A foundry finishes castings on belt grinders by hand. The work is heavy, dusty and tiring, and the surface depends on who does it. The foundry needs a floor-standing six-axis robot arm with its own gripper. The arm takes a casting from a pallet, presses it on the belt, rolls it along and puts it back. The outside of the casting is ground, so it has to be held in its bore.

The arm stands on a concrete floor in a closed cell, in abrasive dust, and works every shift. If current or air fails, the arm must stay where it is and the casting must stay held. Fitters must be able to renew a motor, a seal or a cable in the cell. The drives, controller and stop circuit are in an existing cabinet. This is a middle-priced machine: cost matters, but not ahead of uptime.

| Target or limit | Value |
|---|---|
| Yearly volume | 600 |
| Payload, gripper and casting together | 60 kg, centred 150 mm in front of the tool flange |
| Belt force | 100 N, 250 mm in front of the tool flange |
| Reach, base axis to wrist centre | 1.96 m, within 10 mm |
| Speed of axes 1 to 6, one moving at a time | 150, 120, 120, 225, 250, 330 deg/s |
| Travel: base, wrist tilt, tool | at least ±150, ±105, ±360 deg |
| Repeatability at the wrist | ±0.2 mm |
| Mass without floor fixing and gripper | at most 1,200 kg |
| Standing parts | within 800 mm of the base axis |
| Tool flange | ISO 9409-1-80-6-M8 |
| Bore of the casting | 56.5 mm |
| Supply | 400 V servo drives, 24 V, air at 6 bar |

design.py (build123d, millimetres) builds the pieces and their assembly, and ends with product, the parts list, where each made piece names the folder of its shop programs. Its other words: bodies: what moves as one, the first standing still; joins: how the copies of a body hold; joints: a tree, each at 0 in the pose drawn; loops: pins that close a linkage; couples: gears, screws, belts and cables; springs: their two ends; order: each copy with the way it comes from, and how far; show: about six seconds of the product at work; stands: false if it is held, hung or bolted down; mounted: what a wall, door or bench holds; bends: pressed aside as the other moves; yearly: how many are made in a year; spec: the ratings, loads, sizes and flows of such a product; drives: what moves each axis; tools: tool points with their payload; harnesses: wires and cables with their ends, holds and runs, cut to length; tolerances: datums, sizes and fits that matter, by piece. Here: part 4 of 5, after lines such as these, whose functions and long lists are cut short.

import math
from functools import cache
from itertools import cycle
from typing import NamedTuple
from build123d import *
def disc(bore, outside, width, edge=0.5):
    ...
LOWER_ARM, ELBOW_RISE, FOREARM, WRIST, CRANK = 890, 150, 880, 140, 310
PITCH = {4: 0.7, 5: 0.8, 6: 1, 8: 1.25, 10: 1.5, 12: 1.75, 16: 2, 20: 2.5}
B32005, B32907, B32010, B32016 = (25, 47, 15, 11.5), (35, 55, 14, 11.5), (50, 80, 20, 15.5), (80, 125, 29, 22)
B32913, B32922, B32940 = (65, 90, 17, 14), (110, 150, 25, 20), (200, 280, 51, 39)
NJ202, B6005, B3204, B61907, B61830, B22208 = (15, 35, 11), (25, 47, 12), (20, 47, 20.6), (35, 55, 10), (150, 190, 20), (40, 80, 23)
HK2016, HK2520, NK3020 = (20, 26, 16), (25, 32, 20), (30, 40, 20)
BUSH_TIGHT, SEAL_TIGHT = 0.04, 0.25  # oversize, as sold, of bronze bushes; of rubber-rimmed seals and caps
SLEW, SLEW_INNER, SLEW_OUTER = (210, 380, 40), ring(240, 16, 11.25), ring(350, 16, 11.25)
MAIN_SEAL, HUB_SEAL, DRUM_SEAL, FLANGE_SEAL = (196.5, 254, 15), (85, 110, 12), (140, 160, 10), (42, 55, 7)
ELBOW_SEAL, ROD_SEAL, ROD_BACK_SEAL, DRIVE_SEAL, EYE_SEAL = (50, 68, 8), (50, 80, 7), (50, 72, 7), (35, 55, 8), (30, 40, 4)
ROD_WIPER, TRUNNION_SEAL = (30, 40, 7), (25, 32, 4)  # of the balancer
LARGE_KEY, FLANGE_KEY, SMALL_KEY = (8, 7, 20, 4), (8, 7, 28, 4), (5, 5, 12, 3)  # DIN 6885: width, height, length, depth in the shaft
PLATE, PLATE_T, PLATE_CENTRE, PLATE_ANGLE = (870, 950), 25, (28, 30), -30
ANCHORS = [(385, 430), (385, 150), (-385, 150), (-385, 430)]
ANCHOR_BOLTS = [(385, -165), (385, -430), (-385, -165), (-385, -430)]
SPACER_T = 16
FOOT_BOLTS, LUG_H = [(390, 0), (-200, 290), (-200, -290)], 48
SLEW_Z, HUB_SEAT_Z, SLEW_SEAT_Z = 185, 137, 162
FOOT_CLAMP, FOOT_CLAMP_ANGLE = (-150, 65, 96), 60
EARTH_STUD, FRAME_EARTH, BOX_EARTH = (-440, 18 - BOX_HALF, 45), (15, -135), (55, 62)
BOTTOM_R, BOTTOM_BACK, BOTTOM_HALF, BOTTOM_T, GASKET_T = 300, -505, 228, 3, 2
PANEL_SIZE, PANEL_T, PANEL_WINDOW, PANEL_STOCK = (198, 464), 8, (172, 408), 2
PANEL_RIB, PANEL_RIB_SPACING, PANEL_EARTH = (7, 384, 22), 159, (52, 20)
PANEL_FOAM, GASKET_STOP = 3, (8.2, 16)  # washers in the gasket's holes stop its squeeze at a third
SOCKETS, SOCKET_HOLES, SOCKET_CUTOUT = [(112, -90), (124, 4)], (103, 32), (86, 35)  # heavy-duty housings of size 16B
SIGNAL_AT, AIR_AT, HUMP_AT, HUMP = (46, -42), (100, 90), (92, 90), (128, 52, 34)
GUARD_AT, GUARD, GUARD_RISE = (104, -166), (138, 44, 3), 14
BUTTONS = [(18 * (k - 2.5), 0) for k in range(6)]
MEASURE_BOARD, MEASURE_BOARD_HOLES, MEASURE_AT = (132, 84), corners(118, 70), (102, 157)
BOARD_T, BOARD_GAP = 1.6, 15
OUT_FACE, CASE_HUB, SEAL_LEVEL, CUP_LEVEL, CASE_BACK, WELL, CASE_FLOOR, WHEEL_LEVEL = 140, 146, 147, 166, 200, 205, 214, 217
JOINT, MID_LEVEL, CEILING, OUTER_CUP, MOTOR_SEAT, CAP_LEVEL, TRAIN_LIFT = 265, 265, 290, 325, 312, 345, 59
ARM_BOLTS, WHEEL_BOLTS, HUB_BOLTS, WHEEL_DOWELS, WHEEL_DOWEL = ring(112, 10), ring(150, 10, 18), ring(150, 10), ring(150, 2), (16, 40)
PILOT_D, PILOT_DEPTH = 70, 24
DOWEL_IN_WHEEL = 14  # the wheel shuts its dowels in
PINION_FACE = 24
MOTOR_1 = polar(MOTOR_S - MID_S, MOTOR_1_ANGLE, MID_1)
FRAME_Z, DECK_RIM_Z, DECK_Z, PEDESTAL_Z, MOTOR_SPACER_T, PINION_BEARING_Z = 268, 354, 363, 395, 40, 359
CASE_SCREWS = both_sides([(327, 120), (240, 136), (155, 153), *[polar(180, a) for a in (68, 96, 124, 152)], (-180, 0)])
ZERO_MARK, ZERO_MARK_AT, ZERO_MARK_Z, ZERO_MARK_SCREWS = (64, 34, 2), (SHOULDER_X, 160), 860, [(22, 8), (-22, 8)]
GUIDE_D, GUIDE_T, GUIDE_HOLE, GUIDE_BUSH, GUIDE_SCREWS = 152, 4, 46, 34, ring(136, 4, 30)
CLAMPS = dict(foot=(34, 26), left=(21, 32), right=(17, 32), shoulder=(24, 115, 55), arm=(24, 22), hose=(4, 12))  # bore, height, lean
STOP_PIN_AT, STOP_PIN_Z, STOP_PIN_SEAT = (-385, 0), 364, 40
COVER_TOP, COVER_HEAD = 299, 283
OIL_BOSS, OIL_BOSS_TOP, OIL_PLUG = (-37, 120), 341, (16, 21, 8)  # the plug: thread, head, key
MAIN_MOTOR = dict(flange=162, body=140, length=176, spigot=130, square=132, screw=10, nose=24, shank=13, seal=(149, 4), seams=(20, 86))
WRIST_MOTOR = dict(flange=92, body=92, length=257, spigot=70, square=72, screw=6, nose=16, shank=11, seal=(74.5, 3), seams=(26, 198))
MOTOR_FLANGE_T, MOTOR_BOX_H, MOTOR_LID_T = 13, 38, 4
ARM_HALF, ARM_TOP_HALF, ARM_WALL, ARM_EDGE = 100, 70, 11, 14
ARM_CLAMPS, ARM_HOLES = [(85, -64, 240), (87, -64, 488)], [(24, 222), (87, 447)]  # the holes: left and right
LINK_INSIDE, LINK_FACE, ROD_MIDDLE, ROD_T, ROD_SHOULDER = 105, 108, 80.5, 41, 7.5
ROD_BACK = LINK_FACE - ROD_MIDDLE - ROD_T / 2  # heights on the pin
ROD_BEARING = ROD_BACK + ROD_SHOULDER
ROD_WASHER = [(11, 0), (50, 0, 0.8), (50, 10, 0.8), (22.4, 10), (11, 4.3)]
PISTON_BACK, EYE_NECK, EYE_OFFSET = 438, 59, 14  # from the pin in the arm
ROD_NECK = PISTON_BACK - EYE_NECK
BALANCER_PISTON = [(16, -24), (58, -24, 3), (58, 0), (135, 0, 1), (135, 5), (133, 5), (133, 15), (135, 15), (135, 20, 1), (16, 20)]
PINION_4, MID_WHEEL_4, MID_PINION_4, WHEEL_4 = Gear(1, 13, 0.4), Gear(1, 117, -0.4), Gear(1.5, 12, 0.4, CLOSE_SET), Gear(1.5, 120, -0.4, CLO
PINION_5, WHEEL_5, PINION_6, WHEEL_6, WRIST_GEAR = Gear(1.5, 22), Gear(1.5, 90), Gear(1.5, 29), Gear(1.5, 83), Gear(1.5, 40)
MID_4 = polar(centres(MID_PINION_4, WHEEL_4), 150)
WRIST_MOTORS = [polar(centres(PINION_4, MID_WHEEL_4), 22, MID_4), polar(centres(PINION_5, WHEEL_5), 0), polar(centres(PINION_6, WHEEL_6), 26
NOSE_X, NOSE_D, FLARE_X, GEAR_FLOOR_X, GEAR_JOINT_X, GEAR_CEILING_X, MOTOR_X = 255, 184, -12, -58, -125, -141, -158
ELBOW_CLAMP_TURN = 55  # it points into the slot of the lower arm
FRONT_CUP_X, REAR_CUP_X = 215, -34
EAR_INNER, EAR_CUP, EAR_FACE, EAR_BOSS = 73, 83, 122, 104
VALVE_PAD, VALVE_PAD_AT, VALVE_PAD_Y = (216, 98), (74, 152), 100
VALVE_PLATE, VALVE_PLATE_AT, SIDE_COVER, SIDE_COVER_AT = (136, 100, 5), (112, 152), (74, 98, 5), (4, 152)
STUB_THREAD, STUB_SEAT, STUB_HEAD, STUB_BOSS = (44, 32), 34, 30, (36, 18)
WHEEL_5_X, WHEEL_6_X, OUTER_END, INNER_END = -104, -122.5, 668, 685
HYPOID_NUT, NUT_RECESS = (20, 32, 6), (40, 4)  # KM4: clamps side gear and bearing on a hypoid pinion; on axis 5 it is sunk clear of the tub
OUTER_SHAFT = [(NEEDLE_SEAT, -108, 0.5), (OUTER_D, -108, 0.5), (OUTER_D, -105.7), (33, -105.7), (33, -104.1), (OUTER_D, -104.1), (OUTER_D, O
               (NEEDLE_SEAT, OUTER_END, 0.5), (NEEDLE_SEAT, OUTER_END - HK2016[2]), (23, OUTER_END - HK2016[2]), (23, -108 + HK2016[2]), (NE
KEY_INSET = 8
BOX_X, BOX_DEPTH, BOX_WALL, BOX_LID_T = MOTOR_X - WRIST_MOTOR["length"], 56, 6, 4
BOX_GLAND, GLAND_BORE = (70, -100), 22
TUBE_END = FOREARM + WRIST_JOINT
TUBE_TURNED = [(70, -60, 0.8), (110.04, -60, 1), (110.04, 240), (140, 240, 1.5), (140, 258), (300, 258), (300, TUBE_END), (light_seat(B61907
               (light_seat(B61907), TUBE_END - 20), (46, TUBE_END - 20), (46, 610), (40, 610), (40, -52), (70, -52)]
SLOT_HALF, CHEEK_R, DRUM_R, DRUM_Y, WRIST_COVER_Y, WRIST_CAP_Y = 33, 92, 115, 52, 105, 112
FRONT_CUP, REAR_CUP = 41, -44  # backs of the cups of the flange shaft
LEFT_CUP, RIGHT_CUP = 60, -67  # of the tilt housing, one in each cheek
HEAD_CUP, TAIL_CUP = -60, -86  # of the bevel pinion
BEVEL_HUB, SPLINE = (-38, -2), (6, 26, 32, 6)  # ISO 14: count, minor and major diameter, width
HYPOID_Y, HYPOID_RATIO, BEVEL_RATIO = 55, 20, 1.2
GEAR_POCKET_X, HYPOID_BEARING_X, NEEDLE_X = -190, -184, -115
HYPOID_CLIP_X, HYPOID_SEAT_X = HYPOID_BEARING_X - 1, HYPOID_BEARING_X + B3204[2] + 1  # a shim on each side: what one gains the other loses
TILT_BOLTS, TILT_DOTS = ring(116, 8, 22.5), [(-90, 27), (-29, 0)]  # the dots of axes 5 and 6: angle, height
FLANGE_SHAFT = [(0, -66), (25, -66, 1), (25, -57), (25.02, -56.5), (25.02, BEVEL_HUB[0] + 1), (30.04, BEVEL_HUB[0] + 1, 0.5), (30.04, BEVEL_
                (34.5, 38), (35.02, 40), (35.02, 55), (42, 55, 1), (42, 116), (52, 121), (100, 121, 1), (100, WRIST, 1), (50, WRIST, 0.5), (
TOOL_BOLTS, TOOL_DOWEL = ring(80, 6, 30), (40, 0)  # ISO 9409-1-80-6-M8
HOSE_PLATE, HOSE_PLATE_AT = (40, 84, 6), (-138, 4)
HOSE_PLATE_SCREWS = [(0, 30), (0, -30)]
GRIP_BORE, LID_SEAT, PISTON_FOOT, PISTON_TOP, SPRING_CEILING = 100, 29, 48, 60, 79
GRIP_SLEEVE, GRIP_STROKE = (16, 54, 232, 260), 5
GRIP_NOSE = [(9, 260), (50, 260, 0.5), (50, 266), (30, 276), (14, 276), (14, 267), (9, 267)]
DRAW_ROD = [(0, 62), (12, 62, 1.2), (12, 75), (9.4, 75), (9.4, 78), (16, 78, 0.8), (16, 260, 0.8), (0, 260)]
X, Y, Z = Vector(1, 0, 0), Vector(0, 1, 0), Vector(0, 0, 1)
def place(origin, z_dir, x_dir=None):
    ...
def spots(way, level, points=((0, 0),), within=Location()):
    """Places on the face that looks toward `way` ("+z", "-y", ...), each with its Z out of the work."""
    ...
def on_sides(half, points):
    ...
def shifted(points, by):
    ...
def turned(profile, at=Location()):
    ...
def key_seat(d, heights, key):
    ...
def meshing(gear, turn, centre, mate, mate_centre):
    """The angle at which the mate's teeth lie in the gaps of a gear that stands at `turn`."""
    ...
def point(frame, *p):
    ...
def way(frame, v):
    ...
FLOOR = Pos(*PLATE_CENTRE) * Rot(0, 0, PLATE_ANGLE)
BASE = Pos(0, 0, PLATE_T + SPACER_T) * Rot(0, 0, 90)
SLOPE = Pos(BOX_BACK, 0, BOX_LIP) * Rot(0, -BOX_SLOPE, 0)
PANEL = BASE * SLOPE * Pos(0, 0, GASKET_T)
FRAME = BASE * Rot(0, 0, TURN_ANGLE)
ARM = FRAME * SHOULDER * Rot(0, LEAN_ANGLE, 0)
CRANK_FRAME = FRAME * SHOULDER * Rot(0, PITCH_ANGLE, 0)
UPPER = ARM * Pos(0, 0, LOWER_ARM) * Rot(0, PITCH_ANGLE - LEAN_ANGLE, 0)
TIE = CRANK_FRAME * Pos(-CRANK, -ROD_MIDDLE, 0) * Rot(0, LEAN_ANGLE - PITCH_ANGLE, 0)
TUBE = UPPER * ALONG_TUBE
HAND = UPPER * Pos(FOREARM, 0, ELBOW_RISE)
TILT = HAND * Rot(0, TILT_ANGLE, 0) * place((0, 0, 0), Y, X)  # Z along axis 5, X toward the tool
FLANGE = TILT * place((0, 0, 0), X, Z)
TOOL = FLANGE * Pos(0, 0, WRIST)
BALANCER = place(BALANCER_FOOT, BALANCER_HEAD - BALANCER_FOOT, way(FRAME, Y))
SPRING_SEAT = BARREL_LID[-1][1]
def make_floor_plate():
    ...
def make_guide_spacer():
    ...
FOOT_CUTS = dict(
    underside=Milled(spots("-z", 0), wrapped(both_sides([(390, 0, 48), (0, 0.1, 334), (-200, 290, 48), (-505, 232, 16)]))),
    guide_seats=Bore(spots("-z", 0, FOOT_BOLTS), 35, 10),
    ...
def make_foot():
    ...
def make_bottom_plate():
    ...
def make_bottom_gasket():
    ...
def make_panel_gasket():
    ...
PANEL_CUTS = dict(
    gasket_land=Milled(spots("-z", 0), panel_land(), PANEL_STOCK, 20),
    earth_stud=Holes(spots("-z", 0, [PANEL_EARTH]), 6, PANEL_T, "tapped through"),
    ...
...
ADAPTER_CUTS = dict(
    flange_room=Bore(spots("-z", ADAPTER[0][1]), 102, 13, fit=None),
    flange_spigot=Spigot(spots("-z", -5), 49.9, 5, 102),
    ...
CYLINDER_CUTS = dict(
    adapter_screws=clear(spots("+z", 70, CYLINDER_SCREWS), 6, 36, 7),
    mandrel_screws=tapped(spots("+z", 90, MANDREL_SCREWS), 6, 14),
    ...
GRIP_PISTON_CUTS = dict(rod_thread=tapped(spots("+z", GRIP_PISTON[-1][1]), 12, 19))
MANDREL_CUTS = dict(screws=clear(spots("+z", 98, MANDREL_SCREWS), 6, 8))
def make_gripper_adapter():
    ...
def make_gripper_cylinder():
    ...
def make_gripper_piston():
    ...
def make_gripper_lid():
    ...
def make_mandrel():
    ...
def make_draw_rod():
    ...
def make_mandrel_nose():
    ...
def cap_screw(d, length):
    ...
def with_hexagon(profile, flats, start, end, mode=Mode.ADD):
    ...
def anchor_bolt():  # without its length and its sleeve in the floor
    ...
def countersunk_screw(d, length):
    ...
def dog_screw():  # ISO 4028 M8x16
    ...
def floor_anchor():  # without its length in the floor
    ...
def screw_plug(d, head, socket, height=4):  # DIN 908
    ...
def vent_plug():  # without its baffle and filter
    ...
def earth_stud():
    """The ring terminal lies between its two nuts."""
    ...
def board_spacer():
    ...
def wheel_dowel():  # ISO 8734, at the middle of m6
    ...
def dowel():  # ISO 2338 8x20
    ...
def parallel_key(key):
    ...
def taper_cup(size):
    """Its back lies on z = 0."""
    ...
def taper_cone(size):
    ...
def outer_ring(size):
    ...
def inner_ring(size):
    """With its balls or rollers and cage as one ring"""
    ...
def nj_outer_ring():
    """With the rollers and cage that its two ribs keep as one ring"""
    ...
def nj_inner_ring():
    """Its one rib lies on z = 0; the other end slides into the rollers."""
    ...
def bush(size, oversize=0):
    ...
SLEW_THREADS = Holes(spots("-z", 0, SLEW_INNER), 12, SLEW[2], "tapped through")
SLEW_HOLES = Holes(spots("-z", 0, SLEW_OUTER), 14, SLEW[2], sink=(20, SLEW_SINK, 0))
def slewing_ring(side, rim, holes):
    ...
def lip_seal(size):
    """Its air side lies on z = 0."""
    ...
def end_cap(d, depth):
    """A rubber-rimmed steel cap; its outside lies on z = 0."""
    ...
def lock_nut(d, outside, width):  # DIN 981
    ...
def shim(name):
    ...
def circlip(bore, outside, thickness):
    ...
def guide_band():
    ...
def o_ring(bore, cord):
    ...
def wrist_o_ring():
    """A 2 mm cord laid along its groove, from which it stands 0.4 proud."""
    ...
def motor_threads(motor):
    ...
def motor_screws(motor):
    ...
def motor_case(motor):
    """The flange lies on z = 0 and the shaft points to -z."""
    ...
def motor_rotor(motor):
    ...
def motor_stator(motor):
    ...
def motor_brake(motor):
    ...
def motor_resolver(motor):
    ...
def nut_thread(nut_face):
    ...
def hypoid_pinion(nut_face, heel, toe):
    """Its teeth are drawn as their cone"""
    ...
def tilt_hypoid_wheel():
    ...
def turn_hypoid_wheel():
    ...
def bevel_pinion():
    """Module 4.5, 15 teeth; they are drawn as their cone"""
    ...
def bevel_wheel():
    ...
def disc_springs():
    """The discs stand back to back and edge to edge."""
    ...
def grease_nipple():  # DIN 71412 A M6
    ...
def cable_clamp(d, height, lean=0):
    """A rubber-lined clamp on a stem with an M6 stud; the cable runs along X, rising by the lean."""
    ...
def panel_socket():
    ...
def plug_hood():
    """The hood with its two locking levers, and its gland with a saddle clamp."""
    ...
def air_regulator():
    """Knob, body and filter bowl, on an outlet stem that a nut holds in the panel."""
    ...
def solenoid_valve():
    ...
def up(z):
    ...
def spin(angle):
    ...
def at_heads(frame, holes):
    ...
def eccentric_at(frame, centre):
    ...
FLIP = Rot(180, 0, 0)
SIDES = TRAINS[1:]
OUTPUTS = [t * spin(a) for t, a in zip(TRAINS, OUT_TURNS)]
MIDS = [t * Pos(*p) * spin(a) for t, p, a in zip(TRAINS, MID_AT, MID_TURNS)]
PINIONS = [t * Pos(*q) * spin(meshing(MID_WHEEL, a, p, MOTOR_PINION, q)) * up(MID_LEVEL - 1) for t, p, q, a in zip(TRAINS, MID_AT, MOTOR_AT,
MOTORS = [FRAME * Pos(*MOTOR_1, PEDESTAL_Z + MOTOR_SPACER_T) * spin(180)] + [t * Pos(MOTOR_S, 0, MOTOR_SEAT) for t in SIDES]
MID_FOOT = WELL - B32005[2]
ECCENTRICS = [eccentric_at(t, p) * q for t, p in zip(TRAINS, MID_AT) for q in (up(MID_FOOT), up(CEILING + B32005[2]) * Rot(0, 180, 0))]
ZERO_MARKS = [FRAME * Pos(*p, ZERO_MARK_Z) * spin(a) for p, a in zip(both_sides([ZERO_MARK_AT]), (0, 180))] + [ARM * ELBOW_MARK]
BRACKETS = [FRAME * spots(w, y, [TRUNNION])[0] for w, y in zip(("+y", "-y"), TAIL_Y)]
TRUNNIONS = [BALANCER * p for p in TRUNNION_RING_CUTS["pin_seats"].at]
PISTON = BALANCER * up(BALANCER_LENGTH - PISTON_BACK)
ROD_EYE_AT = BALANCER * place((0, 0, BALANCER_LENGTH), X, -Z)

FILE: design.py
EYE_DISC = ROD_EYE_AT * Pos(EYE_OFFSET, 0, -15)
NIPPLES = at_heads(EYE_DISC, BALANCER_EYE_CUTS["nipple"]) + [b * bracket_cuts(side)["nipple"].at[0] for b, side in zip(BRACKETS, (1, -1))]
ROD_PINS = [link * place((-CRANK, -LINK_FACE, 0), Y, X) for link in (CRANK_FRAME, UPPER)]
STUBS = [ARM * p for p in on_sides(0, [(0, LOWER_ARM)])]
CRANK_BEARING = ARM * place((0, -ARM_HALF, 0), Y, X)

# upper arm and wrist
BACKWARD = TUBE * FLIP  # Z toward the motors
SMALL_MOTORS = [TUBE * Pos(*p, MOTOR_X) * FLIP for p in WRIST_MOTORS]
MID_4_TURN = meshing(WHEEL_4, 0, (0, 0), MID_PINION_4, MID_4)
SHAFT_4 = TUBE * Pos(*MID_4, GEAR_FLOOR_X + NJ202[2]) * spin(MID_4_TURN) * FLIP
WHEEL_4_AT = TUBE * up(TUBE_TURNED[0][1]) * FLIP
ECCENTRICS_4 = [eccentric_at(TUBE, MID_4) * p for p in (up(GEAR_FLOOR_X + NJ202[2]) * Rot(0, 180, 0), up(GEAR_CEILING_X - NJ202[2]))]
SMALL_PINIONS = [TUBE * Pos(*p, MOTOR_X + WRIST_MOTOR["nose"]) * spin(meshing(*wheel, pinion, p)) * FLIP
                 for p, wheel, pinion in zip(WRIST_MOTORS, ((MID_WHEEL_4, MID_4_TURN, MID_4), (WHEEL_5, 0, (0, 0)), (WHEEL_6, 0, (0, 0))), (PINION_4, PINION_5, PINION_6))]
SIDE_SHAFTS = [TUBE * Pos(*p, FOREARM) * spin(meshing(WRIST_GEAR, 0, (0, 0), WRIST_GEAR, p)) for p in HYPOIDS]
SIDE_GEAR_X = [OUTER_END - FOREARM - 14, INNER_END - FOREARM - 14]
HYPOID_NUT_X = [SIDE_GEAR_X[0] + NUT_RECESS[1], SIDE_GEAR_X[1]]
MOTOR_BOX_AT = TUBE * up(BOX_X)
VALVE_PLATE_FRAME = UPPER * place((VALVE_PLATE_AT[0], VALVE_PAD_Y, VALVE_PLATE_AT[1]), Y, -X)
VALVE = VALVE_PLATE_FRAME * up(VALVE_PLATE[2])
HOSE_PLATE_FRAME = HAND * spots("+y", WRIST_COVER_Y, [HOSE_PLATE_AT])[0]
WRIST_COVER_AT = HAND * spots("+y", WRIST_COVER_Y)[0]
SMALL_TAPERS = [m * p for m in MIDS for p in (up(MID_FOOT), up(CEILING + B32005[2]) * FLIP)] + [TILT * up(TAIL_CUP) * FLIP, FLANGE * up(REAR_CUP) * FLIP]
ELBOW_TAPERS = [s * up(EAR_CUP) for s in STUBS]
TILT_TAPERS, FLANGE_TAPERS = [TILT * up(LEFT_CUP), TILT * up(RIGHT_CUP)], [FLANGE * up(FRONT_CUP), TILT * up(HEAD_CUP)]
AXIS_5 = HAND * spots("+y", 0)[0]
DOWELS = [*at_heads(FRAME, FRAME_CUTS["cover_dowels"]), *at_heads(UPPER, ELBOW_CUTS["cover_dowels"]), TOOL * Pos(*TOOL_DOWEL),
          *at_heads(FRAME, BOTTOM_COVER_CUTS["dowels"]), *at_heads(TUBE, TUBE_CUTS["wrist_dowels"])]
TUBE_TAPERS = [TUBE * up(FRONT_CUP_X), TUBE * up(REAR_CUP_X) * FLIP]
DRIVE_BEARINGS = [WHEEL_4_AT * up(14), TUBE * up(TUBE_END - B61907[2])]
SMALL_KEYS = ([SHAFT_4 * MID_SHAFT_4_CUTS["key_seat"].at[0]] + [TUBE * p for cuts in (OUTER_SHAFT_CUTS, INNER_SHAFT_CUTS) for p in cuts["key_seats"].at]
              + [s * key_seat(20, [x + KEY_INSET], SMALL_KEY).at[0] for s, x in zip(SIDE_SHAFTS, HYPOID_NUT_X)])

# panel and cable holders
SOCKET_FRAMES = [PANEL * Pos(*p, PANEL_T) for p in SOCKETS]
SIGNAL_SOCKET, REGULATOR = PANEL * Pos(*SIGNAL_AT, PANEL_T), PANEL * Pos(*AIR_AT, PANEL_T + HUMP[2])
BRAKE_BOARD_AT, MEASURE_BOARD_AT = (PANEL * Pos(*p, -BOARD_GAP) * FLIP for p in (GUARD_AT, MEASURE_AT))
GUIDE = FRAME * up(DECK_Z + 12)
FOOT_CLAMP_AT = BASE * FOOT_CUTS["clamp_screw"].at[0] * spin(-FOOT_CLAMP_ANGLE)
DECK_CLAMPS = [FRAME * p * spin(a) for p, a in zip(FRAME_CUTS["clamp_screws"].at, (100, -110, -20))]
ARM_CLAMPS_AT = [ARM * place(p, Y, Z) for p in ARM_CLAMPS]
ELBOW_CLAMP = TUBE * MOTOR_PLATE_CUTS["clamp_screw"].at[0] * spin(ELBOW_CLAMP_TURN)
VENT_PLUGS = [FRAME * FRAME_FILLER, *[s * gear_cover_cuts(side)["oil_plug"].at[0] for s, side in zip(SIDES, (1, -1))]]  # in the fillers of axes 1 to 3
OIL_PLUGS = [WRIST_COVER_AT * WRIST_COVER_CUTS["oil_plug"].at[0],
             *[FRAME * p for p in (*CASE_DRAINS, *BOTTOM_COVER_CUTS["drain"].at)], *[TUBE * p for p in MOTOR_PLATE_CUTS["oil_plugs"].at]]
EARTH_STUDS = [BASE * place(EARTH_STUD, Y, X), FRAME * place((*FRAME_EARTH, DECK_Z), Z, Y), MOTOR_BOX_AT * place((*BOX_EARTH, -BOX_WALL), -Z, -Y),
               PANEL * place((*PANEL_EARTH, 0), -Z, X - Y)]
PIN_WASHERS = [p * up(ROD_BEARING + B22208[2]) for p in ROD_PINS]

# screws: name, thread, length, places; class 12.9
SCREWS = {
    "Foot bolt": (20, 70, at_heads(BASE, FOOT_CUTS["foot_bolts"])),
    "Hub bolt": (16, 80, at_heads(BASE, FOOT_CUTS["hub_bolts"])),
    "Inner ring bolt": (12, 50, at_heads(BASE, FOOT_CUTS["bearing_bolts"])),
    "Outer ring bolt": (12, 45, at_heads(FRAME * SLEW_TURN * up(SLEW_Z), SLEW_HOLES)),
    "Bottom screw": (6, 16, at_heads(BASE * up(-GASKET_T - BOTTOM_T), FOOT_CUTS["bottom_screws"])),
    "Panel screw": (8, 22, at_heads(PANEL, PANEL_CUTS["panel_screws"])),
    "Socket screw": (4, 12, at_heads(PANEL * up(4), PANEL_CUTS["socket_screws"])),
    "Guard screw": (5, 12, at_heads(PANEL * up(GASKET_T + GUARD[2]), PANEL_CUTS["guard_screws"])),
    "Board screw": (5, 8, at_heads(PANEL * up(-BOARD_GAP - BOARD_T), PANEL_CUTS["board_spacers"])),
    "Wheel bolt": (12, 40, [p for o in OUTPUTS for p in at_heads(o * up(WHEEL_LEVEL), OUTPUT_WHEEL_CUTS["wheel_bolts"])]),
    "Frame bolt": (12, 35, at_heads(FRAME, BOTTOM_COVER_CUTS["frame_screws"])),
    "Stop screw": (12, 20, spots("+z", STOP_PIN_Z + STOP_PIN_SEAT + 3, [STOP_PIN_AT], FRAME)),
    "Guide screw": (6, 14, at_heads(FRAME * up(GUIDE_T), FRAME_CUTS["guide_screws"])),
    "Zero mark screw": (4, 10, [p for mark in ZERO_MARKS for p in spots("+z", ZERO_MARK[2], ZERO_MARK_SCREWS, mark)]),
    "Gear cover screw": (10, 35, [p for s in SIDES for p in spots("+z", COVER_HEAD, CASE_SCREWS, s)]),
    "Long motor screw": (10, 70, at_heads(MOTORS[0], motor_screws(MAIN_MOTOR))),
    "Motor screw": (10, 25, [p for m in MOTORS[1:] for p in at_heads(m, motor_screws(MAIN_MOTOR))]),

    "Motor lid screw": (5, 16, [p for m in MOTORS for p in at_heads(m * up(GASKET_T + MOTOR_LID_T), motor_threads(MAIN_MOTOR))]),
    "Arm bolt": (16, 55, at_heads(ARM, LOWER_ARM_CUTS["shaft_bolts"])),
    "Crank bolt": (16, 75, at_heads(CRANK_FRAME, CRANK_CUTS["shaft_bolts"])),
    "Damper screw": (8, 20, [p for d in DAMPER_PLACES for p in at_heads(ARM * d, DAMPER_CUTS["screws"])]),
    "Buffer screw": (6, 16, [p for b in BUFFER_FACES for p in at_heads(FRAME * b, BUFFER_CUTS["screws"])]),
    "Stub screw": (12, 80, [s * up(ARM_TOP_HALF + STUB_HEAD) for s in STUBS]),
    "Barrel lid screw": (8, 25, at_heads(BALANCER, BARREL_LID_CUTS["screws"])),
    "Bracket screw": (8, 25, [p for b, side in zip(BRACKETS, (1, -1)) for p in at_heads(b, bracket_cuts(side)["screws"])]),
    "Tube screw": (8, 30, at_heads(WHEEL_4_AT, WHEEL_4_CUTS["tube_screws"])),
    "Shaft screw": (8, 16, spots("-z", WHEEL_6_X - 2, within=TUBE)),
    "Axis 4 cover screw": (8, 40, at_heads(TUBE, MOTOR_PLATE_CUTS["cover_screws"])),
    "Wrist motor screw": (6, 22, [p for m in SMALL_MOTORS for p in at_heads(m, motor_screws(WRIST_MOTOR))]),
    "Motor box screw": (5, 16, at_heads(MOTOR_BOX_AT, MOTOR_BOX_CUTS["motor_screws"])),
    "Box lid screw": (5, 16, at_heads(MOTOR_BOX_AT * up(-GASKET_T - BOX_LID_T), MOTOR_BOX_CUTS["lid_screws"])),
    "Side plate screw": (6, 16, at_heads(UPPER * Pos(0, VALVE_PLATE[2], 0), ELBOW_CUTS["plate_screws"])),
    "Valve screw": (4, 30, spots("+z", 26, VALVE_SCREWS, VALVE)),
    "Wrist bolt": (10, 60, at_heads(TUBE, TUBE_CUTS["wrist_screws"])),
    "Hypoid wheel screw": (8, 25, spots("+z", 80, TILT_BOLTS, TILT)),
    "Wrist cover screw": (6, 20, at_heads(WRIST_COVER_AT, WRIST_COVER_CUTS["screws"])),
    "Hose plate screw": (6, 16, spots("+z", HOSE_PLATE[2], HOSE_PLATE_SCREWS, HOSE_PLATE_FRAME)),
    "Tool screw": (8, 30, at_heads(TOOL, ADAPTER_CUTS["flange_screws"])),
    "Cylinder screw": (6, 40, at_heads(TOOL, CYLINDER_CUTS["adapter_screws"])),
    "Mandrel screw": (6, 20, at_heads(TOOL, MANDREL_CUTS["screws"])),
    "Nose screw": (8, 20, [TOOL * up(GRIP_NOSE[-1][1])]),
}


def screws(name):
    d, length, places = SCREWS[name]
    return [p * cap_screw(d, length) for p in places]


def each(places, piece, then=Location()):
    return [p * then * piece for p in places]


if __name__ == "__main__":
    assembly = Compound(children=[
        FLOOR * make_floor_plate(),  # Floor plate-1
        *each(spots("+z", PLATE_T, ANCHORS, FLOOR), floor_anchor()),  # Floor anchor
        *each(spots("+z", PLATE_T, ANCHOR_BOLTS, FLOOR), anchor_bolt()),  # Anchor bolt
        *each(spots("+z", -SPACER_T, FOOT_BOLTS, BASE), make_guide_spacer()),  # Guide spacer
        BASE * make_foot(),  # Foot-1
        BASE * up(-GASKET_T) * make_bottom_gasket(),  # Bottom gasket-1
        BASE * up(-GASKET_T - BOTTOM_T) * make_bottom_plate(),  # Bottom plate-1
        FOOT_CLAMP_AT * cable_clamp(*CLAMPS["foot"]),  # Foot clamp-1
        *each(EARTH_STUDS, earth_stud()),  # Earth stud
        BASE * SLOPE * make_panel_gasket(),  # Panel gasket-1
        *each(at_heads(BASE, FOOT_CUTS["panel_screws"]), sleeve(*GASKET_STOP, 0, GASKET_T)),  # Gasket stop
        PANEL * make_connector_panel(),  # Connector panel-1
        PANEL * Pos(*GUARD_AT, PANEL_T + GUARD_RISE) * make_button_membrane(),  # Button membrane-1
        PANEL * Pos(*GUARD_AT, PANEL_T + GUARD_RISE + GASKET_T) * make_button_guard(),  # Button guard-1
        SOCKET_FRAMES[0] * panel_socket(),  # Panel socket-1
        SOCKET_FRAMES[1] * panel_socket(),  # User socket-1
        SOCKET_FRAMES[0] * up(28) * plug_hood(),  # Plug hood-1
        SOCKET_FRAMES[1] * up(28) * plug_hood(),  # User hood-1
        SIGNAL_SOCKET * with_hexagon([(0, -12), (20, -12, 0.5), (20, 0), (23, 0), (23, 16), (0, 16)], 25, 0, 5),  # Signal socket-1
        SIGNAL_SOCKET * up(16) * turned([(0, 0), (27, 0, 1), (27, 18, 1), (24, 18), (24, 40, 3), (13, 56), (0, 56)]),  # Signal plug-1
        REGULATOR * air_regulator(),  # Air regulator-1
        REGULATOR * up(-PANEL_T - 5) * with_hexagon(disc(16, 20, 5, 0), 22, 0, 5),  # Regulator nut-1
        *each(at_heads(PANEL, PANEL_CUTS["board_spacers"]), board_spacer()),  # Board spacer
        BRAKE_BOARD_AT * make_brake_board(),  # Brake board-1
        *each(spots("+z", -BOARD_GAP, shifted(BUTTONS, GUARD_AT), PANEL), turned([(0, 0), (12, 0), (12, 12, 1), (8, 12), (8, 36.7, 1), (0, 36.7)])),  # Brake button
        MEASURE_BOARD_AT * make_measurement_board(),  # Measurement board-1
        BASE * up(SLEW_Z) * make_hub(),  # Hub-1
        BASE * up(SLEW_Z) * slewing_ring(-1, SLEW[0], SLEW_THREADS),  # Slewing inner ring-1
        FRAME * SLEW_TURN * up(SLEW_Z) * slewing_ring(1, SLEW[1], SLEW_HOLES),  # Slewing outer ring-1
        FRAME * make_bottom_cover(),  # Bottom cover-1
        FRAME * make_frame(),  # Frame-1
        *each([FRAME * up(DECK_FLOOR - 20), *[s * up(SEAL_LEVEL) for s in SIDES]], lip_seal(MAIN_SEAL)),  # Main seal
        GUIDE * up(-2) * FLIP * lip_seal(HUB_SEAL),  # Hub seal-1
        GUIDE * make_cable_guide(),  # Cable guide-1
        GUIDE * turned([(GUIDE_BUSH, -1, 1), (GUIDE_HOLE + 2 * SEAL_TIGHT, -1), (GUIDE_HOLE + 2 * SEAL_TIGHT, GUIDE_T), (56, GUIDE_T), (56, 12, 2), (GUIDE_BUSH, 12, 2)]),  # Cable bushing-1
        DECK_CLAMPS[0] * cable_clamp(*CLAMPS["left"]),  # Left clamp-1
        DECK_CLAMPS[1] * cable_clamp(*CLAMPS["right"]),  # Right clamp-1
        DECK_CLAMPS[2] * cable_clamp(*CLAMPS["shoulder"]),  # Shoulder clamp-1
        FRAME * Pos(*STOP_PIN_AT, STOP_PIN_Z) * FLIP * make_stop_pin(),  # Stop pin-1
        FRAME * Pos(*STOP_PIN_AT, STOP_PIN_Z + STOP_PIN_SEAT) * sleeve(13, 37, 0, 3),  # Stop washer-1
        *each(OUTPUTS[1:], make_output_shaft(), up(OUT_FACE)),  # Output shaft
        *each(OUTPUTS, make_output_wheel(), up(WHEEL_LEVEL)),  # Output wheel
        *each([o * Pos(*p) for o in OUTPUTS for p in WHEEL_DOWELS], wheel_dowel(), up(WHEEL_LEVEL + DOWEL_IN_WHEEL - WHEEL_DOWEL[1])),  # Wheel dowel
        *each(SIDES, make_centring_sleeve(), up(OUT_FACE + PILOT_DEPTH) * FLIP),  # Centring sleeve
        *each(ECCENTRICS, make_eccentric()),  # Eccentric
        *each(SIDES, taper_cup(B32940), up(CUP_LEVEL)),  # Main cup
        *each(SIDES, taper_cone(B32940), up(CUP_LEVEL)),  # Main cone
        *each(SIDES, taper_cup(B32016), up(OUTER_CUP) * FLIP),  # Cover cup
        *each(SIDES, taper_cone(B32016), up(OUTER_CUP) * FLIP),  # Cover cone
        *each(MIDS, make_intermediate_shaft(), up(MID_FOOT)),  # Intermediate shaft
        *each(MIDS, make_intermediate_wheel(), up(MID_LEVEL)),  # Intermediate wheel
        *each(MIDS, parallel_key(LARGE_KEY), up(MID_FOOT) * MID_SHAFT_CUTS["key_seat"].at[0]),  # Large key
        *each(SMALL_TAPERS, taper_cup(B32005)),  # Small cup
        *each(SMALL_TAPERS, taper_cone(B32005)),  # Small cone
        *each([*[m * up(CEILING - 1) for m in MIDS], TILT * up(TAIL_CUP - 0.5)], shim("Intermediate shim")),  # Intermediate shim
        *each(OUTPUTS[1:], shim("Output shim"), up(OUTER_CUP - B32016[2] - 1)),  # Output shim
        SIDES[0] * make_left_gear_cover(),  # Left gear cover-1
        SIDES[1] * make_right_gear_cover(),  # Right gear cover-1
        *each(SIDES, end_cap(150, 12), up(CAP_LEVEL)),  # Shoulder cap
        *each(DOWELS, dowel(), up(-10)),  # Dowel
        *each(OIL_PLUGS, screw_plug(*OIL_PLUG)),  # Oil plug
        *each(VENT_PLUGS, vent_plug()),  # Vent plug
        FRAME * Pos(*MOTOR_1, PEDESTAL_Z) * make_motor_spacer(),  # Motor spacer-1
        FRAME * Pos(*MOTOR_1, PINION_BEARING_Z) * outer_ring(B6005),  # Pinion outer ring-1
        FRAME * Pos(*MOTOR_1, PINION_BEARING_Z) * inner_ring(B6005),  # Pinion inner ring-1
        PINIONS[0] * up(PINION_FACE) * make_pinion_shaft(),  # Pinion shaft-1
        *each(PINIONS, make_motor_pinion()),  # Motor pinion
        *each(MOTORS, motor_case(MAIN_MOTOR)),  # Main motor
        *each(MOTORS, motor_stator(MAIN_MOTOR)),  # Main stator
        *each(MOTORS, motor_rotor(MAIN_MOTOR)),  # Main rotor
        *each(MOTORS, motor_brake(MAIN_MOTOR)),  # Main brake
        *each(MOTORS, motor_resolver(MAIN_MOTOR)),  # Main resolver
        *each(MOTORS, make_motor_gasket(), up(MAIN_MOTOR["length"])),  # Motor gasket
        *each(MOTORS, make_motor_lid(), up(MAIN_MOTOR["length"] + GASKET_T)),  # Motor lid
        *each(ZERO_MARKS, make_zero_mark()),  # Zero mark
        *each([FRAME * p for p in BUFFER_FACES], make_buffer()),  # Buffer
        ARM * make_lower_arm(),  # Lower arm-1
        *each([ARM * p for p in DAMPER_PLACES], make_damper()),  # Damper
        *each([*ARM_CLAMPS_AT, ELBOW_CLAMP], cable_clamp(*CLAMPS["arm"])),  # Arm clamp
        CRANK_FRAME * make_crank(),  # Crank-1
        CRANK_BEARING * outer_ring(B61830),  # Crank outer ring-1
        CRANK_BEARING * inner_ring(B61830),  # Crank inner ring-1
        TIE * make_tie_rod(),  # Tie rod-1
        *each(ROD_PINS, make_tie_rod_pin()),  # Tie rod pin
        *each(ROD_PINS, outer_ring(B22208), up(ROD_BEARING)),  # Rod outer ring
        *each(ROD_PINS, inner_ring(B22208), up(ROD_BEARING)),  # Rod inner ring
        *each(PIN_WASHERS, make_tie_rod_washer()),  # Tie rod washer
        *each(PIN_WASHERS, circlip(70, 83.5, 2.5)),  # Rod circlip
        *each(ROD_PINS, lip_seal(ROD_SEAL), up(ROD_BACK + ROD_T) * FLIP),  # Rod seal
        *each(ROD_PINS, lip_seal(ROD_BACK_SEAL), up(ROD_BACK)),  # Rod back seal
        BALANCER * make_barrel(),  # Barrel-1
        BALANCER * make_barrel_head(),  # Barrel head-1
        BALANCER * make_trunnion_ring(),  # Trunnion ring-1
        BALANCER * make_barrel_lid(),  # Barrel lid-1
        BALANCER * BARREL_LID_CUTS["breather"].at[0] * with_hexagon([(5, -12), (20, -12, 1), (20, 0), (5, 0)], 24, 0, 5),  # Breather-1
        BALANCER * TRUNNION_RING_CUTS["inspection_plug"].at[0] * screw_plug(36, 44, 19, 14),  # Inspection plug-1
        *each(TRUNNIONS, make_trunnion_pin(), up(-14)),  # Trunnion pin
        BALANCER * up(450) * bush((30, 36, 40), BUSH_TIGHT),  # Rod bush-1
        BALANCER * up(497) * FLIP * lip_seal(ROD_WIPER),  # Rod wiper-1
        PISTON * make_balancer_rod(),  # Balancer rod-1
        PISTON * make_balancer_piston(),  # Balancer piston-1
        PISTON * up(5) * guide_band(),  # Guide band-1
        EYE_DISC * make_balancer_eye(),  # Balancer eye-1
        ROD_EYE_AT * up(-10) * bush(NK3020),  # Eye needle bearing-1
        *each([ROD_EYE_AT, ROD_EYE_AT * FLIP], lip_seal(EYE_SEAL), up(-14)),  # Eye seal
        *each(NIPPLES, grease_nipple()),  # Grease nipple
        ROD_EYE_AT * up(-23) * make_balancer_pin(),  # Balancer pin-1
        ARM * LOWER_ARM_CUTS["pin_lock"].at[0] * up(-4) * dog_screw(),  # Pin set screw-1
        BALANCER * up(SPRING_SEAT) * make_outer_spring(),  # Outer spring-1
        BALANCER * up(SPRING_SEAT) * make_inner_spring(),  # Inner spring-1
        BRACKETS[0] * make_left_bracket(),  # Left bracket-1
        BRACKETS[1] * make_right_bracket(),  # Right bracket-1
        *each(BRACKETS, bush((25, 32, 16), BUSH_TIGHT), up(TRUNNION_SEAL[2])),  # Trunnion bush
        *each(BRACKETS, lip_seal(TRUNNION_SEAL)),  # Trunnion seal
        UPPER * make_elbow_housing(),  # Elbow housing-1
        *each(STUBS, make_stub_shaft(), up(ARM_TOP_HALF)),  # Stub shaft
        *each(ELBOW_TAPERS, taper_cup(B32010)),  # Elbow cup
        *each(ELBOW_TAPERS, taper_cone(B32010)),  # Elbow cone
        *each(STUBS, lip_seal(ELBOW_SEAL), up(EAR_INNER + 1)),  # Elbow seal
        *each(STUBS, lock_nut(50, 70, 11), up(EAR_CUP + B32010[2])),  # Elbow nut
        *each([*[s * up(EAR_FACE) for s in STUBS], TILT * FLIP * up(WRIST_CAP_Y)], end_cap(80, 10)),  # Pivot cap
        VALVE_PLATE_FRAME * make_valve_plate(),  # Valve plate-1
        VALVE * solenoid_valve(),  # Gripper valve-1
        UPPER * spots("+y", VALVE_PAD_Y, [SIDE_COVER_AT])[0] * make_side_cover(),  # Side cover-1
        TUBE * make_tube(),  # Tube-1
        *each(TUBE_TAPERS, taper_cup(B32922)),  # Tube cup
        *each(TUBE_TAPERS, taper_cone(B32922)),  # Tube cone
        TUBE * up(TUBE_TURNED[0][1]) * shim("Tube shim"),  # Tube shim-1
        *each([TUBE * up(NOSE_X - 1) * FLIP, TILT * up(SLOT_HALF), TILT * FLIP * up(SLOT_HALF)], lip_seal(DRUM_SEAL)),  # Drum seal
        WHEEL_4_AT * make_axis_4_wheel(),  # Axis 4 wheel-1
        SHAFT_4 * make_axis_4_shaft(),  # Axis 4 shaft-1
        *each(ECCENTRICS_4, make_axis_4_eccentric()),  # Axis 4 eccentric
        SHAFT_4 * up(79) * make_axis_4_intermediate_wheel(),  # Axis 4 intermediate wheel-1
        *each([SHAFT_4, SHAFT_4 * up(94)], nj_outer_ring()),  # Axis 4 outer ring
        *each([SHAFT_4 * up(NJ202[2]) * FLIP, SHAFT_4 * up(94)], nj_inner_ring()),  # Axis 4 inner ring
        TUBE * make_outer_drive_shaft(),  # Outer drive shaft-1
        TUBE * make_inner_drive_shaft(),  # Inner drive shaft-1
        *each(DRIVE_BEARINGS, outer_ring(B61907)),  # Drive outer ring
        *each(DRIVE_BEARINGS, inner_ring(B61907)),  # Drive inner ring
        TUBE * up(TUBE_END - 20) * lip_seal(DRIVE_SEAL),  # Drive seal-1
        *each([TUBE * up(OUTER_SHAFT[0][1]), TUBE * up(OUTER_END) * FLIP], bush(HK2016)),  # Drive needle bearing
        *each(SMALL_KEYS, parallel_key(SMALL_KEY)),  # Small key
        TUBE * up(WHEEL_5_X) * make_axis_5_wheel(),  # Axis 5 wheel-1
        TUBE * up(WHEEL_6_X) * make_axis_6_wheel(),  # Axis 6 wheel-1
        TUBE * up(WHEEL_5_X - 1.6) * circlip(33, 41, 1.5),  # Outer shaft circlip-1
        TUBE * up(WHEEL_6_X - 2) * sleeve(8.4, 24, 0, 2),  # Shaft washer-1
        TUBE * up(OUTER_END) * FLIP * make_outer_shaft_gear(),  # Outer shaft gear-1
        TUBE * up(INNER_END) * FLIP * make_inner_shaft_gear(),  # Inner shaft gear-1
        TUBE * make_axis_4_cover(),  # Axis 4 cover-1
        SMALL_PINIONS[0] * make_axis_4_pinion(),  # Axis 4 pinion-1
        SMALL_PINIONS[1] * make_axis_5_pinion(),  # Axis 5 pinion-1
        SMALL_PINIONS[2] * make_axis_6_pinion(),  # Axis 6 pinion-1
        *each(SMALL_MOTORS, motor_case(WRIST_MOTOR)),  # Wrist motor
        *each(SMALL_MOTORS, motor_stator(WRIST_MOTOR)),  # Wrist stator
        *each(SMALL_MOTORS, motor_rotor(WRIST_MOTOR)),  # Wrist rotor
        *each(SMALL_MOTORS, motor_brake(WRIST_MOTOR)),  # Wrist brake
        *each(SMALL_MOTORS, motor_resolver(WRIST_MOTOR)),  # Wrist resolver
        MOTOR_BOX_AT * make_motor_box(),  # Motor box-1
        MOTOR_BOX_AT * up(-BOX_DEPTH - GASKET_T) * make_motor_box_gasket(),  # Motor box gasket-1
        MOTOR_BOX_AT * up(-BOX_DEPTH - GASKET_T - BOX_LID_T) * make_motor_box_lid(),  # Motor box lid-1
        MOTOR_BOX_AT * Pos(*BOX_GLAND) * with_hexagon([(GLAND_BORE, -11), (32, -11), (32, 0), (33, 0), (33, 22, 3), (GLAND_BORE, 22)], 36, 0, 6),  # Cable gland-1
        MOTOR_BOX_AT * Pos(*BOX_GLAND, -BOX_WALL - 4) * with_hexagon(disc(32, 35, 4, 0), 36, 0, 4),  # Gland nut-1
        HAND * make_wrist_housing(),  # Wrist housing-1
        TUBE * up(TUBE_END) * wrist_o_ring(),  # Wrist O ring-1
        SIDE_SHAFTS[0] * up(SIDE_GEAR_X[0]) * make_axis_5_side_gear(),  # Axis 5 side gear-1
        SIDE_SHAFTS[1] * up(SIDE_GEAR_X[1]) * make_axis_6_side_gear(),  # Axis 6 side gear-1
        SIDE_SHAFTS[0] * hypoid_pinion(HYPOID_NUT_X[0], -95, -70),  # Tilt hypoid pinion-1
        SIDE_SHAFTS[1] * hypoid_pinion(HYPOID_NUT_X[1], -70, -50),  # Turn hypoid pinion-1
        *each([s * up(x) for s, x in zip(SIDE_SHAFTS, HYPOID_NUT_X)], lock_nut(*HYPOID_NUT), FLIP),  # Hypoid nut
        *each(SIDE_SHAFTS, outer_ring(B3204), up(HYPOID_BEARING_X)),  # Hypoid outer ring
        *each(SIDE_SHAFTS, inner_ring(B3204), up(HYPOID_BEARING_X)),  # Hypoid inner ring
        *each(SIDE_SHAFTS, bush(HK2520), up(NEEDLE_X - HK2520[2])),  # Hypoid needle bearing
        TILT * make_tilt_housing(),  # Tilt housing-1
        AXIS_5 * make_bearing_carrier(),  # Bearing carrier-1
        *each(TILT_TAPERS, taper_cup(B32913)),  # Tilt cup
        *each(TILT_TAPERS, taper_cone(B32913)),  # Tilt cone
        TILT * tilt_hypoid_wheel(),  # Tilt hypoid wheel-1
        TILT * turn_hypoid_wheel(),  # Turn hypoid wheel-1

        TILT * bevel_pinion(),  # Bevel pinion-1
        FLANGE * bevel_wheel(),  # Bevel wheel-1
        *each([TILT * up(HEAD_CUP + B32907[2]), TILT * up(HEAD_CUP - 0.5)], shim("Bevel shim")),  # Bevel shim
        FLANGE * up(BEVEL_HUB[1]) * shim("Flange shim"),  # Flange shim-1
        FLANGE * up(BEVEL_HUB[0]) * FLIP * make_bevel_spacer(),  # Bevel spacer-1
        FLANGE * FLANGE_SHAFT_CUTS["key_seat"].at[0] * parallel_key(FLANGE_KEY),  # Flange key-1
        *each(SIDE_SHAFTS, circlip(41.5, 49.5, 1.75), up(HYPOID_CLIP_X - 1.75)),  # Circlip
        *each([s * up(x) for x in (HYPOID_SEAT_X - 1, HYPOID_CLIP_X) for s in SIDE_SHAFTS], shim("Hypoid shim")),  # Hypoid shim
        *each(TILT_TAPERS, shim("Tilt shim"), up(B32913[2])),  # Tilt shim
        WRIST_COVER_AT * make_wrist_cover(),  # Wrist cover-1
        HOSE_PLATE_FRAME * make_hose_plate(),  # Hose plate-1
        HOSE_PLATE_FRAME * up(HOSE_PLATE[2]) * cable_clamp(*CLAMPS["hose"]),  # Hose clamp-1
        FLANGE * make_flange_shaft(),  # Flange shaft-1
        *each(FLANGE_TAPERS, taper_cup(B32907)),  # Flange cup
        *each(FLANGE_TAPERS, taper_cone(B32907)),  # Flange cone
        FLANGE * up(63) * FLIP * lip_seal(FLANGE_SEAL),  # Flange seal-1
        *each(SMALL_TAPERS[:-3:-1], lock_nut(25, 38, 7), up(B32005[2])),  # Flange nut
        FLANGE * FLIP * up(69) * end_cap(47, 7),  # Tilt cap-1
        TOOL * make_gripper_adapter(),  # Gripper adapter-1
        TOOL * make_gripper_cylinder(),  # Gripper cylinder-1
        TOOL * up(LID_SEAT) * make_gripper_lid(),  # Gripper lid-1
        TOOL * up(PISTON_FOOT) * make_gripper_piston(),  # Gripper piston-1
        TOOL * up(PISTON_TOP) * disc_springs(),  # Gripper spring-1
        *each([TOOL * up(PISTON_FOOT + 6), TOOL * up(LID_SEAT + 8.5)], o_ring(95, 3)),  # Piston O ring
        TOOL * up(84) * o_ring(15, 3.5),  # Rod O ring-1
        TOOL * make_mandrel(),  # Mandrel-1
        TOOL * make_draw_rod(),  # Draw rod-1
        TOOL * sleeve(*GRIP_SLEEVE),  # Expanding sleeve-1
        TOOL * make_mandrel_nose(),  # Mandrel nose-1
        TOOL * CYLINDER_CUTS["air_port"].at[0] * with_hexagon([(2.5, -4), (5, -4), (5, 0), (10, 0), (10, 20, 0.5), (2.5, 20)], 10.2, 2, 8),  # Air fitting-1
        TOOL * CYLINDER_CUTS["vent_port"].at[0] * with_hexagon([(2.5, -4), (5, -4), (5, 0), (7.8, 0), (7.8, 20, 1), (2.5, 20)], 8, 0, 6),  # Vent silencer-1
        *each(MOTORS, o_ring(*MAIN_MOTOR["seal"]), up(1.2)),  # Main motor O ring
        *each(SMALL_MOTORS, o_ring(*WRIST_MOTOR["seal"]), up(0.9)),  # Wrist motor O ring
        *screws("Foot bolt"),  # Foot bolt
        *screws("Hub bolt"),  # Hub bolt
        *screws("Inner ring bolt"),  # Inner ring bolt
        *screws("Outer ring bolt"),  # Outer ring bolt
        *screws("Bottom screw"),  # Bottom screw
        *screws("Panel screw"),  # Panel screw
        *screws("Socket screw"),  # Socket screw
        *screws("Guard screw"),  # Guard screw
        *screws("Board screw"),  # Board screw
        *screws("Wheel bolt"),  # Wheel bolt
        *screws("Frame bolt"),  # Frame bolt
        *screws("Guide screw"),  # Guide screw
        *screws("Stop screw"),  # Stop screw
        *screws("Zero mark screw"),  # Zero mark screw
        *screws("Gear cover screw"),  # Gear cover screw
        *screws("Long motor screw"),  # Long motor screw
        *screws("Motor screw"),  # Motor screw
        *screws("Motor lid screw"),  # Motor lid screw
        *screws("Arm bolt"),  # Arm bolt
        *screws("Crank bolt"),  # Crank bolt
        *screws("Damper screw"),  # Damper screw
        *screws("Buffer screw"),  # Buffer screw
        *screws("Stub screw"),  # Stub screw
        *each(PIN_WASHERS, countersunk_screw(10, 25), up(ROD_WASHER[2][1])),  # Tie rod screw
        *each([p for pin in ROD_PINS for p in at_heads(pin, ROD_PIN_CUTS["flange_screws"])], countersunk_screw(8, 20)),  # Pin flange screw
        *screws("Barrel lid screw"),  # Barrel lid screw
        *screws("Bracket screw"),  # Bracket screw
        *screws("Tube screw"),  # Tube screw
        *screws("Shaft screw"),  # Shaft screw
        *screws("Axis 4 cover screw"),  # Axis 4 cover screw
        *screws("Wrist motor screw"),  # Wrist motor screw
        *screws("Motor box screw"),  # Motor box screw
        *screws("Box lid screw"),  # Box lid screw
        *screws("Side plate screw"),  # Side plate screw
        *screws("Valve screw"),  # Valve screw
        *screws("Wrist bolt"),  # Wrist bolt
        *screws("Hypoid wheel screw"),  # Hypoid wheel screw
        *screws("Wrist cover screw"),  # Wrist cover screw
        *screws("Hose plate screw"),  # Hose plate screw
        *screws("Tool screw"),  # Tool screw
        *screws("Cylinder screw"),  # Cylinder screw
        *screws("Mandrel screw"),  # Mandrel screw
        *screws("Nose screw"),  # Nose screw
    ])


# ================================================================ product
def n(name, *numbers):
    """Copies by number; of a screw, all of them if none is given."""
    return [f"{name}-{k}" for k in numbers or range(1, len(SCREWS[name][2]) + 1 if name in SCREWS else 2)]


def share(name, k, parts):
    """The k-th of so many equal shares of a screw's copies."""
    count = len(SCREWS[name][2]) // parts
    return n(name)[(k - 1) * count:k * count]


def all_of(*names):
    return [copy for name in names for copy in n(name)]


def made(material, finish, *names, **more):
    return {name: {"folder": name.lower().replace(" ", "_"), "material": material, "finish": finish, **more} for name in names}


def bought(what, material, finish, grams, **more):
    return {"bought": what, "material": material, "finish": finish, "grams": grams, **more}


def thread(d, start, end, male=True, pitch=None):
    return {"male": male, "d": d, "pitch": pitch or PITCH[d], "from": [0, 0, start], "to": [0, 0, end]}


def threads_of(*holes):
    return [{"male": False, "d": h.d, "pitch": PITCH[h.d], "from": p.position, "to": point(p, 0, 0, -h.depth)} for h in holes for p in h.at]


def bearing(name, what, size, grams, shares=(("outer ring", 0.4), ("inner ring", 0.6))):
    return {f"{name} {part}": bought(f"{what}, {size[0]} x {size[1]} x {size[2]}", "bearing steel 100Cr6", "ground steel", round(grams * part_of)) for part, part_of in shares}


def taper(name, number, size, grams):
    return bearing(name, f"taper roller bearing {number}", size, grams, (("cup", 0.23), ("cone", 0.77)))


def seal(size, grams):
    return bought("rotary shaft seal {} x {} x {}, nbr".format(*size), "rubber", "black rubber", grams)


def motor(name, what, sizes, grams):
    parts = zip(("motor", "stator", "rotor", "brake", "resolver"), ("aluminium", "copper", "steel", "steel", "steel"), (ORANGE, "copper", "ground steel", "blackened steel", "brass"), grams)
    return {f"{name} {part}": bought(what, *rest, **({"threads": threads_of(motor_threads(sizes))} if part == "motor" else {})) for part, *rest in parts}


def clamp(kind, grams):
    return bought(f"rubber-lined cable clamp {CLAMPS[kind][0]} mm on an M6 stud", "steel", "zinc steel", grams, threads=[thread(6, 0, -6)])


def hinge(name, on, moves, frame, axis=Z, limits=None, pose=0, **more):
    return {"name": name, "type": "hinge", "on": on, "moves": moves, "at": frame.position, "axis": way(frame, axis), **({"range": [a - pose for a in limits]} if limits else {}), **more}


def geared(follows, drive, ratio, *between, **more):
    return {"follows": follows, "drive": drive, "ratio": ratio, "between": between, **more}


def put(copies, frame=None, toward=Z, travel=60):
    return {"put": [copies] if isinstance(copies, str) else copies, **({"from": way(frame, toward), "travel": travel} if frame is not None else {})}


def led(copy, frame, *moves):
    """A piece that comes in along several straight moves, given from its place outward."""
    return {"put": [copy], "path": [way(frame, m) for m in moves]}


def screwed(name, k=1, parts=1, travel=None):
    _, length, places = SCREWS[name]
    return put(share(name, k, parts), places[(k - 1) * len(places) // parts], Z, travel or length)


def screwed_singly(name, k=1, parts=1):
    count = len(SCREWS[name][2])
    return [screwed(name, j + 1, count) for j in range((k - 1) * count // parts, k * count // parts)]


def screwed_from_side(name, lift, frame, sides):
    """Each screw is brought in over its hole from the side."""
    return [{"put": [copy], "path": [way(p, Z * lift), way(frame, side)]} for copy, p, side in zip(n(name), SCREWS[name][2], cycle(sides))]


def group(name, *steps):
    return {"group": name, "steps": list(steps)}


def pressed(*pairs):
    return [[a, b, "press"] for a, b in pairs]


ORANGE, GEAR_STEEL, ALLOY = "#e2712b paint", "case-hardening steel 16MnCr5", "alloy steel 42CrMo4"
ROBOT_GRAMS, PLATE_GRAMS, GRIPPER_GRAMS = 1040000, 165000, 9000
TILT_SET, TURN_SET = (f"hypoid reducer set {HYPOID_RATIO}:1, wheel {d}, lapped pair" for d in (196, 148))
BEVEL_SET = f"spiral bevel reducer set {BEVEL_RATIO}:1, lapped pair"
POWER_SET = "heavy-duty connector set 16B, 40 poles and PE, 500 V 16 A, with screen frame, EMC gland and coding pins"
USER_SET = "heavy-duty connector set 16B, 72 poles, 250 V 10 A, with coding pins"  # neither hood goes on the other's socket
HOUSINGS = ["Bottom cover-1", "Frame-1", "Frame-1", "Left gear cover-1", "Frame-1", "Right gear cover-1"]  # of the eccentrics

PIECES = {
    **made("mild steel S235", "#55524d paint", "Floor plate"),
    **made("ductile iron", ORANGE, "Foot", "Frame", "Lower arm", "Crank", "Tie rod", "Left bracket", "Right bracket", "Tube", "Wrist housing", "Wrist cover", "Tilt housing"),
    **made("cast iron", ORANGE, "Bottom cover", "Left gear cover", "Right gear cover", "Motor spacer"),
    **made("aluminium A356", ORANGE, "Connector panel", "Elbow housing", "Axis 4 cover", "Motor box"),
    **made("aluminium 5052-H32", ORANGE, "Motor lid", "Motor box lid", "Side cover", "Zero mark"),
    **made("aluminium 5052-H32", "aluminium", "Valve plate", "Hose plate"),
    **made("mild steel S235", "zinc steel", "Bottom plate", "Cable guide"),
    **made("mild steel S235", "#a8905a paint", "Button guard"),
    **made("rubber NBR", "black rubber", "Bottom gasket", "Motor gasket", "Motor box gasket", "Button membrane"),
    **made("foam", "black rubber", "Panel gasket"),  # closed-cell CR
    **made("rubber NBR", "#b8924f rubber", "Damper", "Buffer"),
    **made("FR4", "green plastic", "Brake board", "Measurement board"),
    **made(GEAR_STEEL, "ground steel", "Output wheel", "Intermediate shaft", "Intermediate wheel", "Motor pinion", "Axis 4 wheel", "Axis 4 shaft",
           "Axis 4 intermediate wheel", "Axis 4 pinion", "Axis 5 pinion", "Axis 6 pinion", "Axis 5 wheel", "Axis 6 wheel", "Outer shaft gear", "Inner shaft gear",
           "Axis 5 side gear", "Axis 6 side gear"),
    **made(ALLOY, "steel", "Hub", "Output shaft", "Tie rod pin", "Outer drive shaft", "Pinion shaft"),
    **made(ALLOY, "steel", "Draw rod", threads=[thread(12, DRAW_ROD[2][1], DRAW_ROD[1][1])]),
    **made("hardened shaft steel", "ground steel", "Inner drive shaft"),
    **made(ALLOY, "blackened steel", "Mandrel", "Mandrel nose"),
    **made(ALLOY, "steel", "Stub shaft", threads=[thread(50, *STUB_THREAD, pitch=1.5)]),
    **made(ALLOY, "blackened steel", "Flange shaft", threads=[thread(25, FLANGE_SHAFT[2][1], FLANGE_SHAFT[1][1], pitch=1.5)]),
    **made(ALLOY, "ground steel", "Balancer pin"),
    **made("steel C45", "zinc steel", "Guide spacer", "Tie rod washer"),
    **made(ALLOY, ORANGE, "Stop pin"),
    **made("steel C45", "chrome", "Balancer rod", threads=[thread(16, 0, 17), thread(16, ROD_NECK + 3, ROD_NECK + 20)]),
    **made("steel C45", "steel", "Balancer piston", threads=[thread(16, BALANCER_PISTON[0][1], 20, False)]),
    **made("steel C45", "blackened steel", "Balancer eye", threads=threads_of(BALANCER_EYE_CUTS["rod_thread"])),
    **made("structural steel S355", ORANGE, "Barrel", "Barrel head", "Trunnion ring", "Barrel lid"),
    **made("steel C45", "steel", "Trunnion pin", "Centring sleeve", "Eccentric", "Axis 4 eccentric", "Bearing carrier", "Bevel spacer"),
    **made("spring steel", "blackened steel", "Outer spring", "Inner spring"),
    **made("aluminium 7075-T6", "#8d8a86 anodised aluminium", "Gripper adapter", "Gripper cylinder"),
    **made("aluminium 7075-T6", "aluminium", "Gripper lid"),
    **made("aluminium 7075-T6", "aluminium", "Gripper piston", threads=threads_of(GRIP_PISTON_CUTS["rod_thread"])),
    **motor("Main", "AC servo motor 15 N m, 4000 rpm, 400 V 10 A, with 24 V brake and resolver", MAIN_MOTOR, (5500, 5200, 2300, 2500, 200)),
    **motor("Wrist", "AC servo motor 3.5 N m, 4000 rpm, 400 V 3 A, with 24 V brake and resolver", WRIST_MOTOR, (1900, 3000, 1800, 700, 200)),
    **taper("Main", 32940, B32940, 9500), **taper("Cover", 32016, B32016, 1300), **taper("Small", 32005, B32005, 110),
    **taper("Elbow", 32010, B32010, 370), **taper("Tube", 32922, B32922, 1250), **taper("Tilt", 32913, B32913, 320), **taper("Flange", 32907, B32907, 120),
    **bearing("Pinion", "ball bearing 6005 C4", B6005, 80), **bearing("Crank", "sealed ball bearing 61830", B61830, 1400),
    **bearing("Rod", "spherical roller bearing 22208", B22208, 530), **bearing("Axis 4", "cylindrical roller bearing NJ202", NJ202, 46, (("outer ring", 0.74), ("inner ring", 0.26))),
    **bearing("Drive", "ball bearing 61907", B61907, 80), **bearing("Hypoid", "double-row angular contact bearing 3204", B3204, 160),
    "Slewing outer ring": bought("bolted crossed roller bearing 210 x 380 x 40, static 281 kN", "bearing steel", "ground steel", 12000),
    "Slewing inner ring": bought("bolted crossed roller bearing 210 x 380 x 40, static 281 kN", "bearing steel", "ground steel", 9300, threads=threads_of(SLEW_THREADS)),
    "Eye needle bearing": bought("needle bearing NK30/20 with a solid ring and a grease hole, 30 x 40 x 20", "bearing steel", "steel", 65),
    "Drive needle bearing": bought("sealed drawn cup needle bearing HK2016-2RS, 20 x 26 x 16", "bearing steel", "steel", 19),
    "Hypoid needle bearing": bought("drawn cup needle bearing HK2520, 25 x 32 x 20", "bearing steel", "steel", 33),
    "Rod bush": bought("sintered bronze bush 30 x 36 x 40", "bronze", "bronze", 85),
    "Trunnion bush": bought("bronze bush 25 x 32 x 16 with a grease hole", "bronze", "bronze", 34),  # the hole lies 4.5 from the end at the seal, under the bracket's grease way
    "Main seal": seal(MAIN_SEAL, 380), "Hub seal": seal(HUB_SEAL, 80), "Drum seal": seal(DRUM_SEAL, 90), "Flange seal": seal(FLANGE_SEAL, 13),
    "Elbow seal": seal(ELBOW_SEAL, 24), "Rod seal": seal(ROD_SEAL, 36), "Rod back seal": seal(ROD_BACK_SEAL, 28), "Drive seal": seal(DRIVE_SEAL, 20), "Eye seal": seal(EYE_SEAL, 4),
    "Trunnion seal": seal(TRUNNION_SEAL, 3), "Rod wiper": bought("rod wiper 30 x 40 x 7, nbr", "rubber", "black rubber", 15),
    "Shoulder cap": bought("sealing cap VK 150 x 12, NBR on a steel insert", "rubber", ORANGE, 260),
    "Pivot cap": bought("sealing cap VK 80 x 10, NBR on a steel insert", "rubber", ORANGE, 80),
    "Tilt cap": bought("sealing cap VK 47 x 7, NBR on a steel insert", "rubber", ORANGE, 25),
    "Main motor O ring": {"bought": "ORING 149x4"}, "Wrist motor O ring": {"bought": "ORING 74.5x3"},
    "Piston O ring": {"bought": "ORING 95x3"}, "Rod O ring": {"bought": "ORING 15x3.5"},
    "Wrist O ring": bought("O-ring 184 x 2, NBR", "rubber", "black rubber", 2),
    "Tilt hypoid pinion": bought(TILT_SET, "steel", "ground steel", 450, threads=[thread(20, *nut_thread(HYPOID_NUT_X[0]), pitch=1)]), "Tilt hypoid wheel": bought(TILT_SET, "steel", "ground steel", 2400),
    "Turn hypoid pinion": bought(TURN_SET, "steel", "ground steel", 460, threads=[thread(20, *nut_thread(HYPOID_NUT_X[1]), pitch=1)]), "Turn hypoid wheel": bought(TURN_SET, "steel", "ground steel", 1600),
    "Bevel pinion": bought(BEVEL_SET, "steel", "ground steel", 680, threads=[thread(25, -99.5, -108.5, pitch=1.5)]), "Bevel wheel": bought(BEVEL_SET, "steel", "ground steel", 550),
    "Large key": bought("parallel key DIN6885 A 8 x 7 x 20", "steel C45", "steel", 8),
    "Flange key": bought("parallel key DIN6885 A 8 x 7 x 28", "steel C45", "steel", 12),
    "Small key": bought("parallel key DIN6885 A 5 x 5 x 12", "steel C45", "steel", 2),
    "Dowel": {"bought": "ISO2338 8x20"},
    "Wheel dowel": bought("hardened dowel pin ISO 8734 16 x 40", "bearing steel", "ground steel", 62),
    "Rod circlip": bought("bore circlip DIN 472 80 x 2.5", "spring steel", "blackened steel", 22, flexible=True),
    "Grease nipple": bought("grease nipple DIN 71412 A M6", "steel", "zinc steel", 3, threads=[thread(6, 0, -5)]),
    "Breather": bought("breather plug M20x1.5 with a sintered filter", "brass", "brass", 40, threads=[thread(20, 0, -12, pitch=1.5)]),
    "Gripper spring": bought("stack of 8 disc springs DIN 2093 C63, 63 x 31 x 1.8, free length 33.2, 4200 N", "spring steel", "blackened steel", 260),
    "Circlip": bought("bore circlip DIN 472 47 x 1.75", "spring steel", "blackened steel", 6, flexible=True),
    "Outer shaft circlip": bought("shaft circlip DIN 471 35 x 1.5", "spring steel", "blackened steel", 4, flexible=True),
    "Shaft washer": bought("large washer 8.4 x 24 x 2, ISO 7093", "steel", "zinc steel", 6),
    "Elbow nut": bought("lock nut DIN 981 KM10, M50x1.5", "steel", "steel", 150, threads=[thread(50, 0, 11, False, 1.5)]),
    "Flange nut": bought("lock nut DIN 981 KM5, M25x1.5", "steel", "steel", 30, threads=[thread(25, 0, 7, False, 1.5)]),
    "Hypoid nut": bought("lock nut DIN 981 KM4, M20x1", "steel", "steel", 19, threads=[thread(20, 0, HYPOID_NUT[2], False, 1)]),
    "Oil plug": bought("screw plug DIN908 M16x1.5", "steel", "zinc steel", 24, threads=[thread(16, 0, -12, pitch=1.5)]),
    "Vent plug": bought("vent plug M16x1.5 with oil baffle and sintered filter", "steel", "zinc steel", 24, threads=[thread(16, 0, -12, pitch=1.5)]),
    "Floor anchor": bought("bonded floor anchor M20 with nut and washer", "steel", "zinc steel", 290),
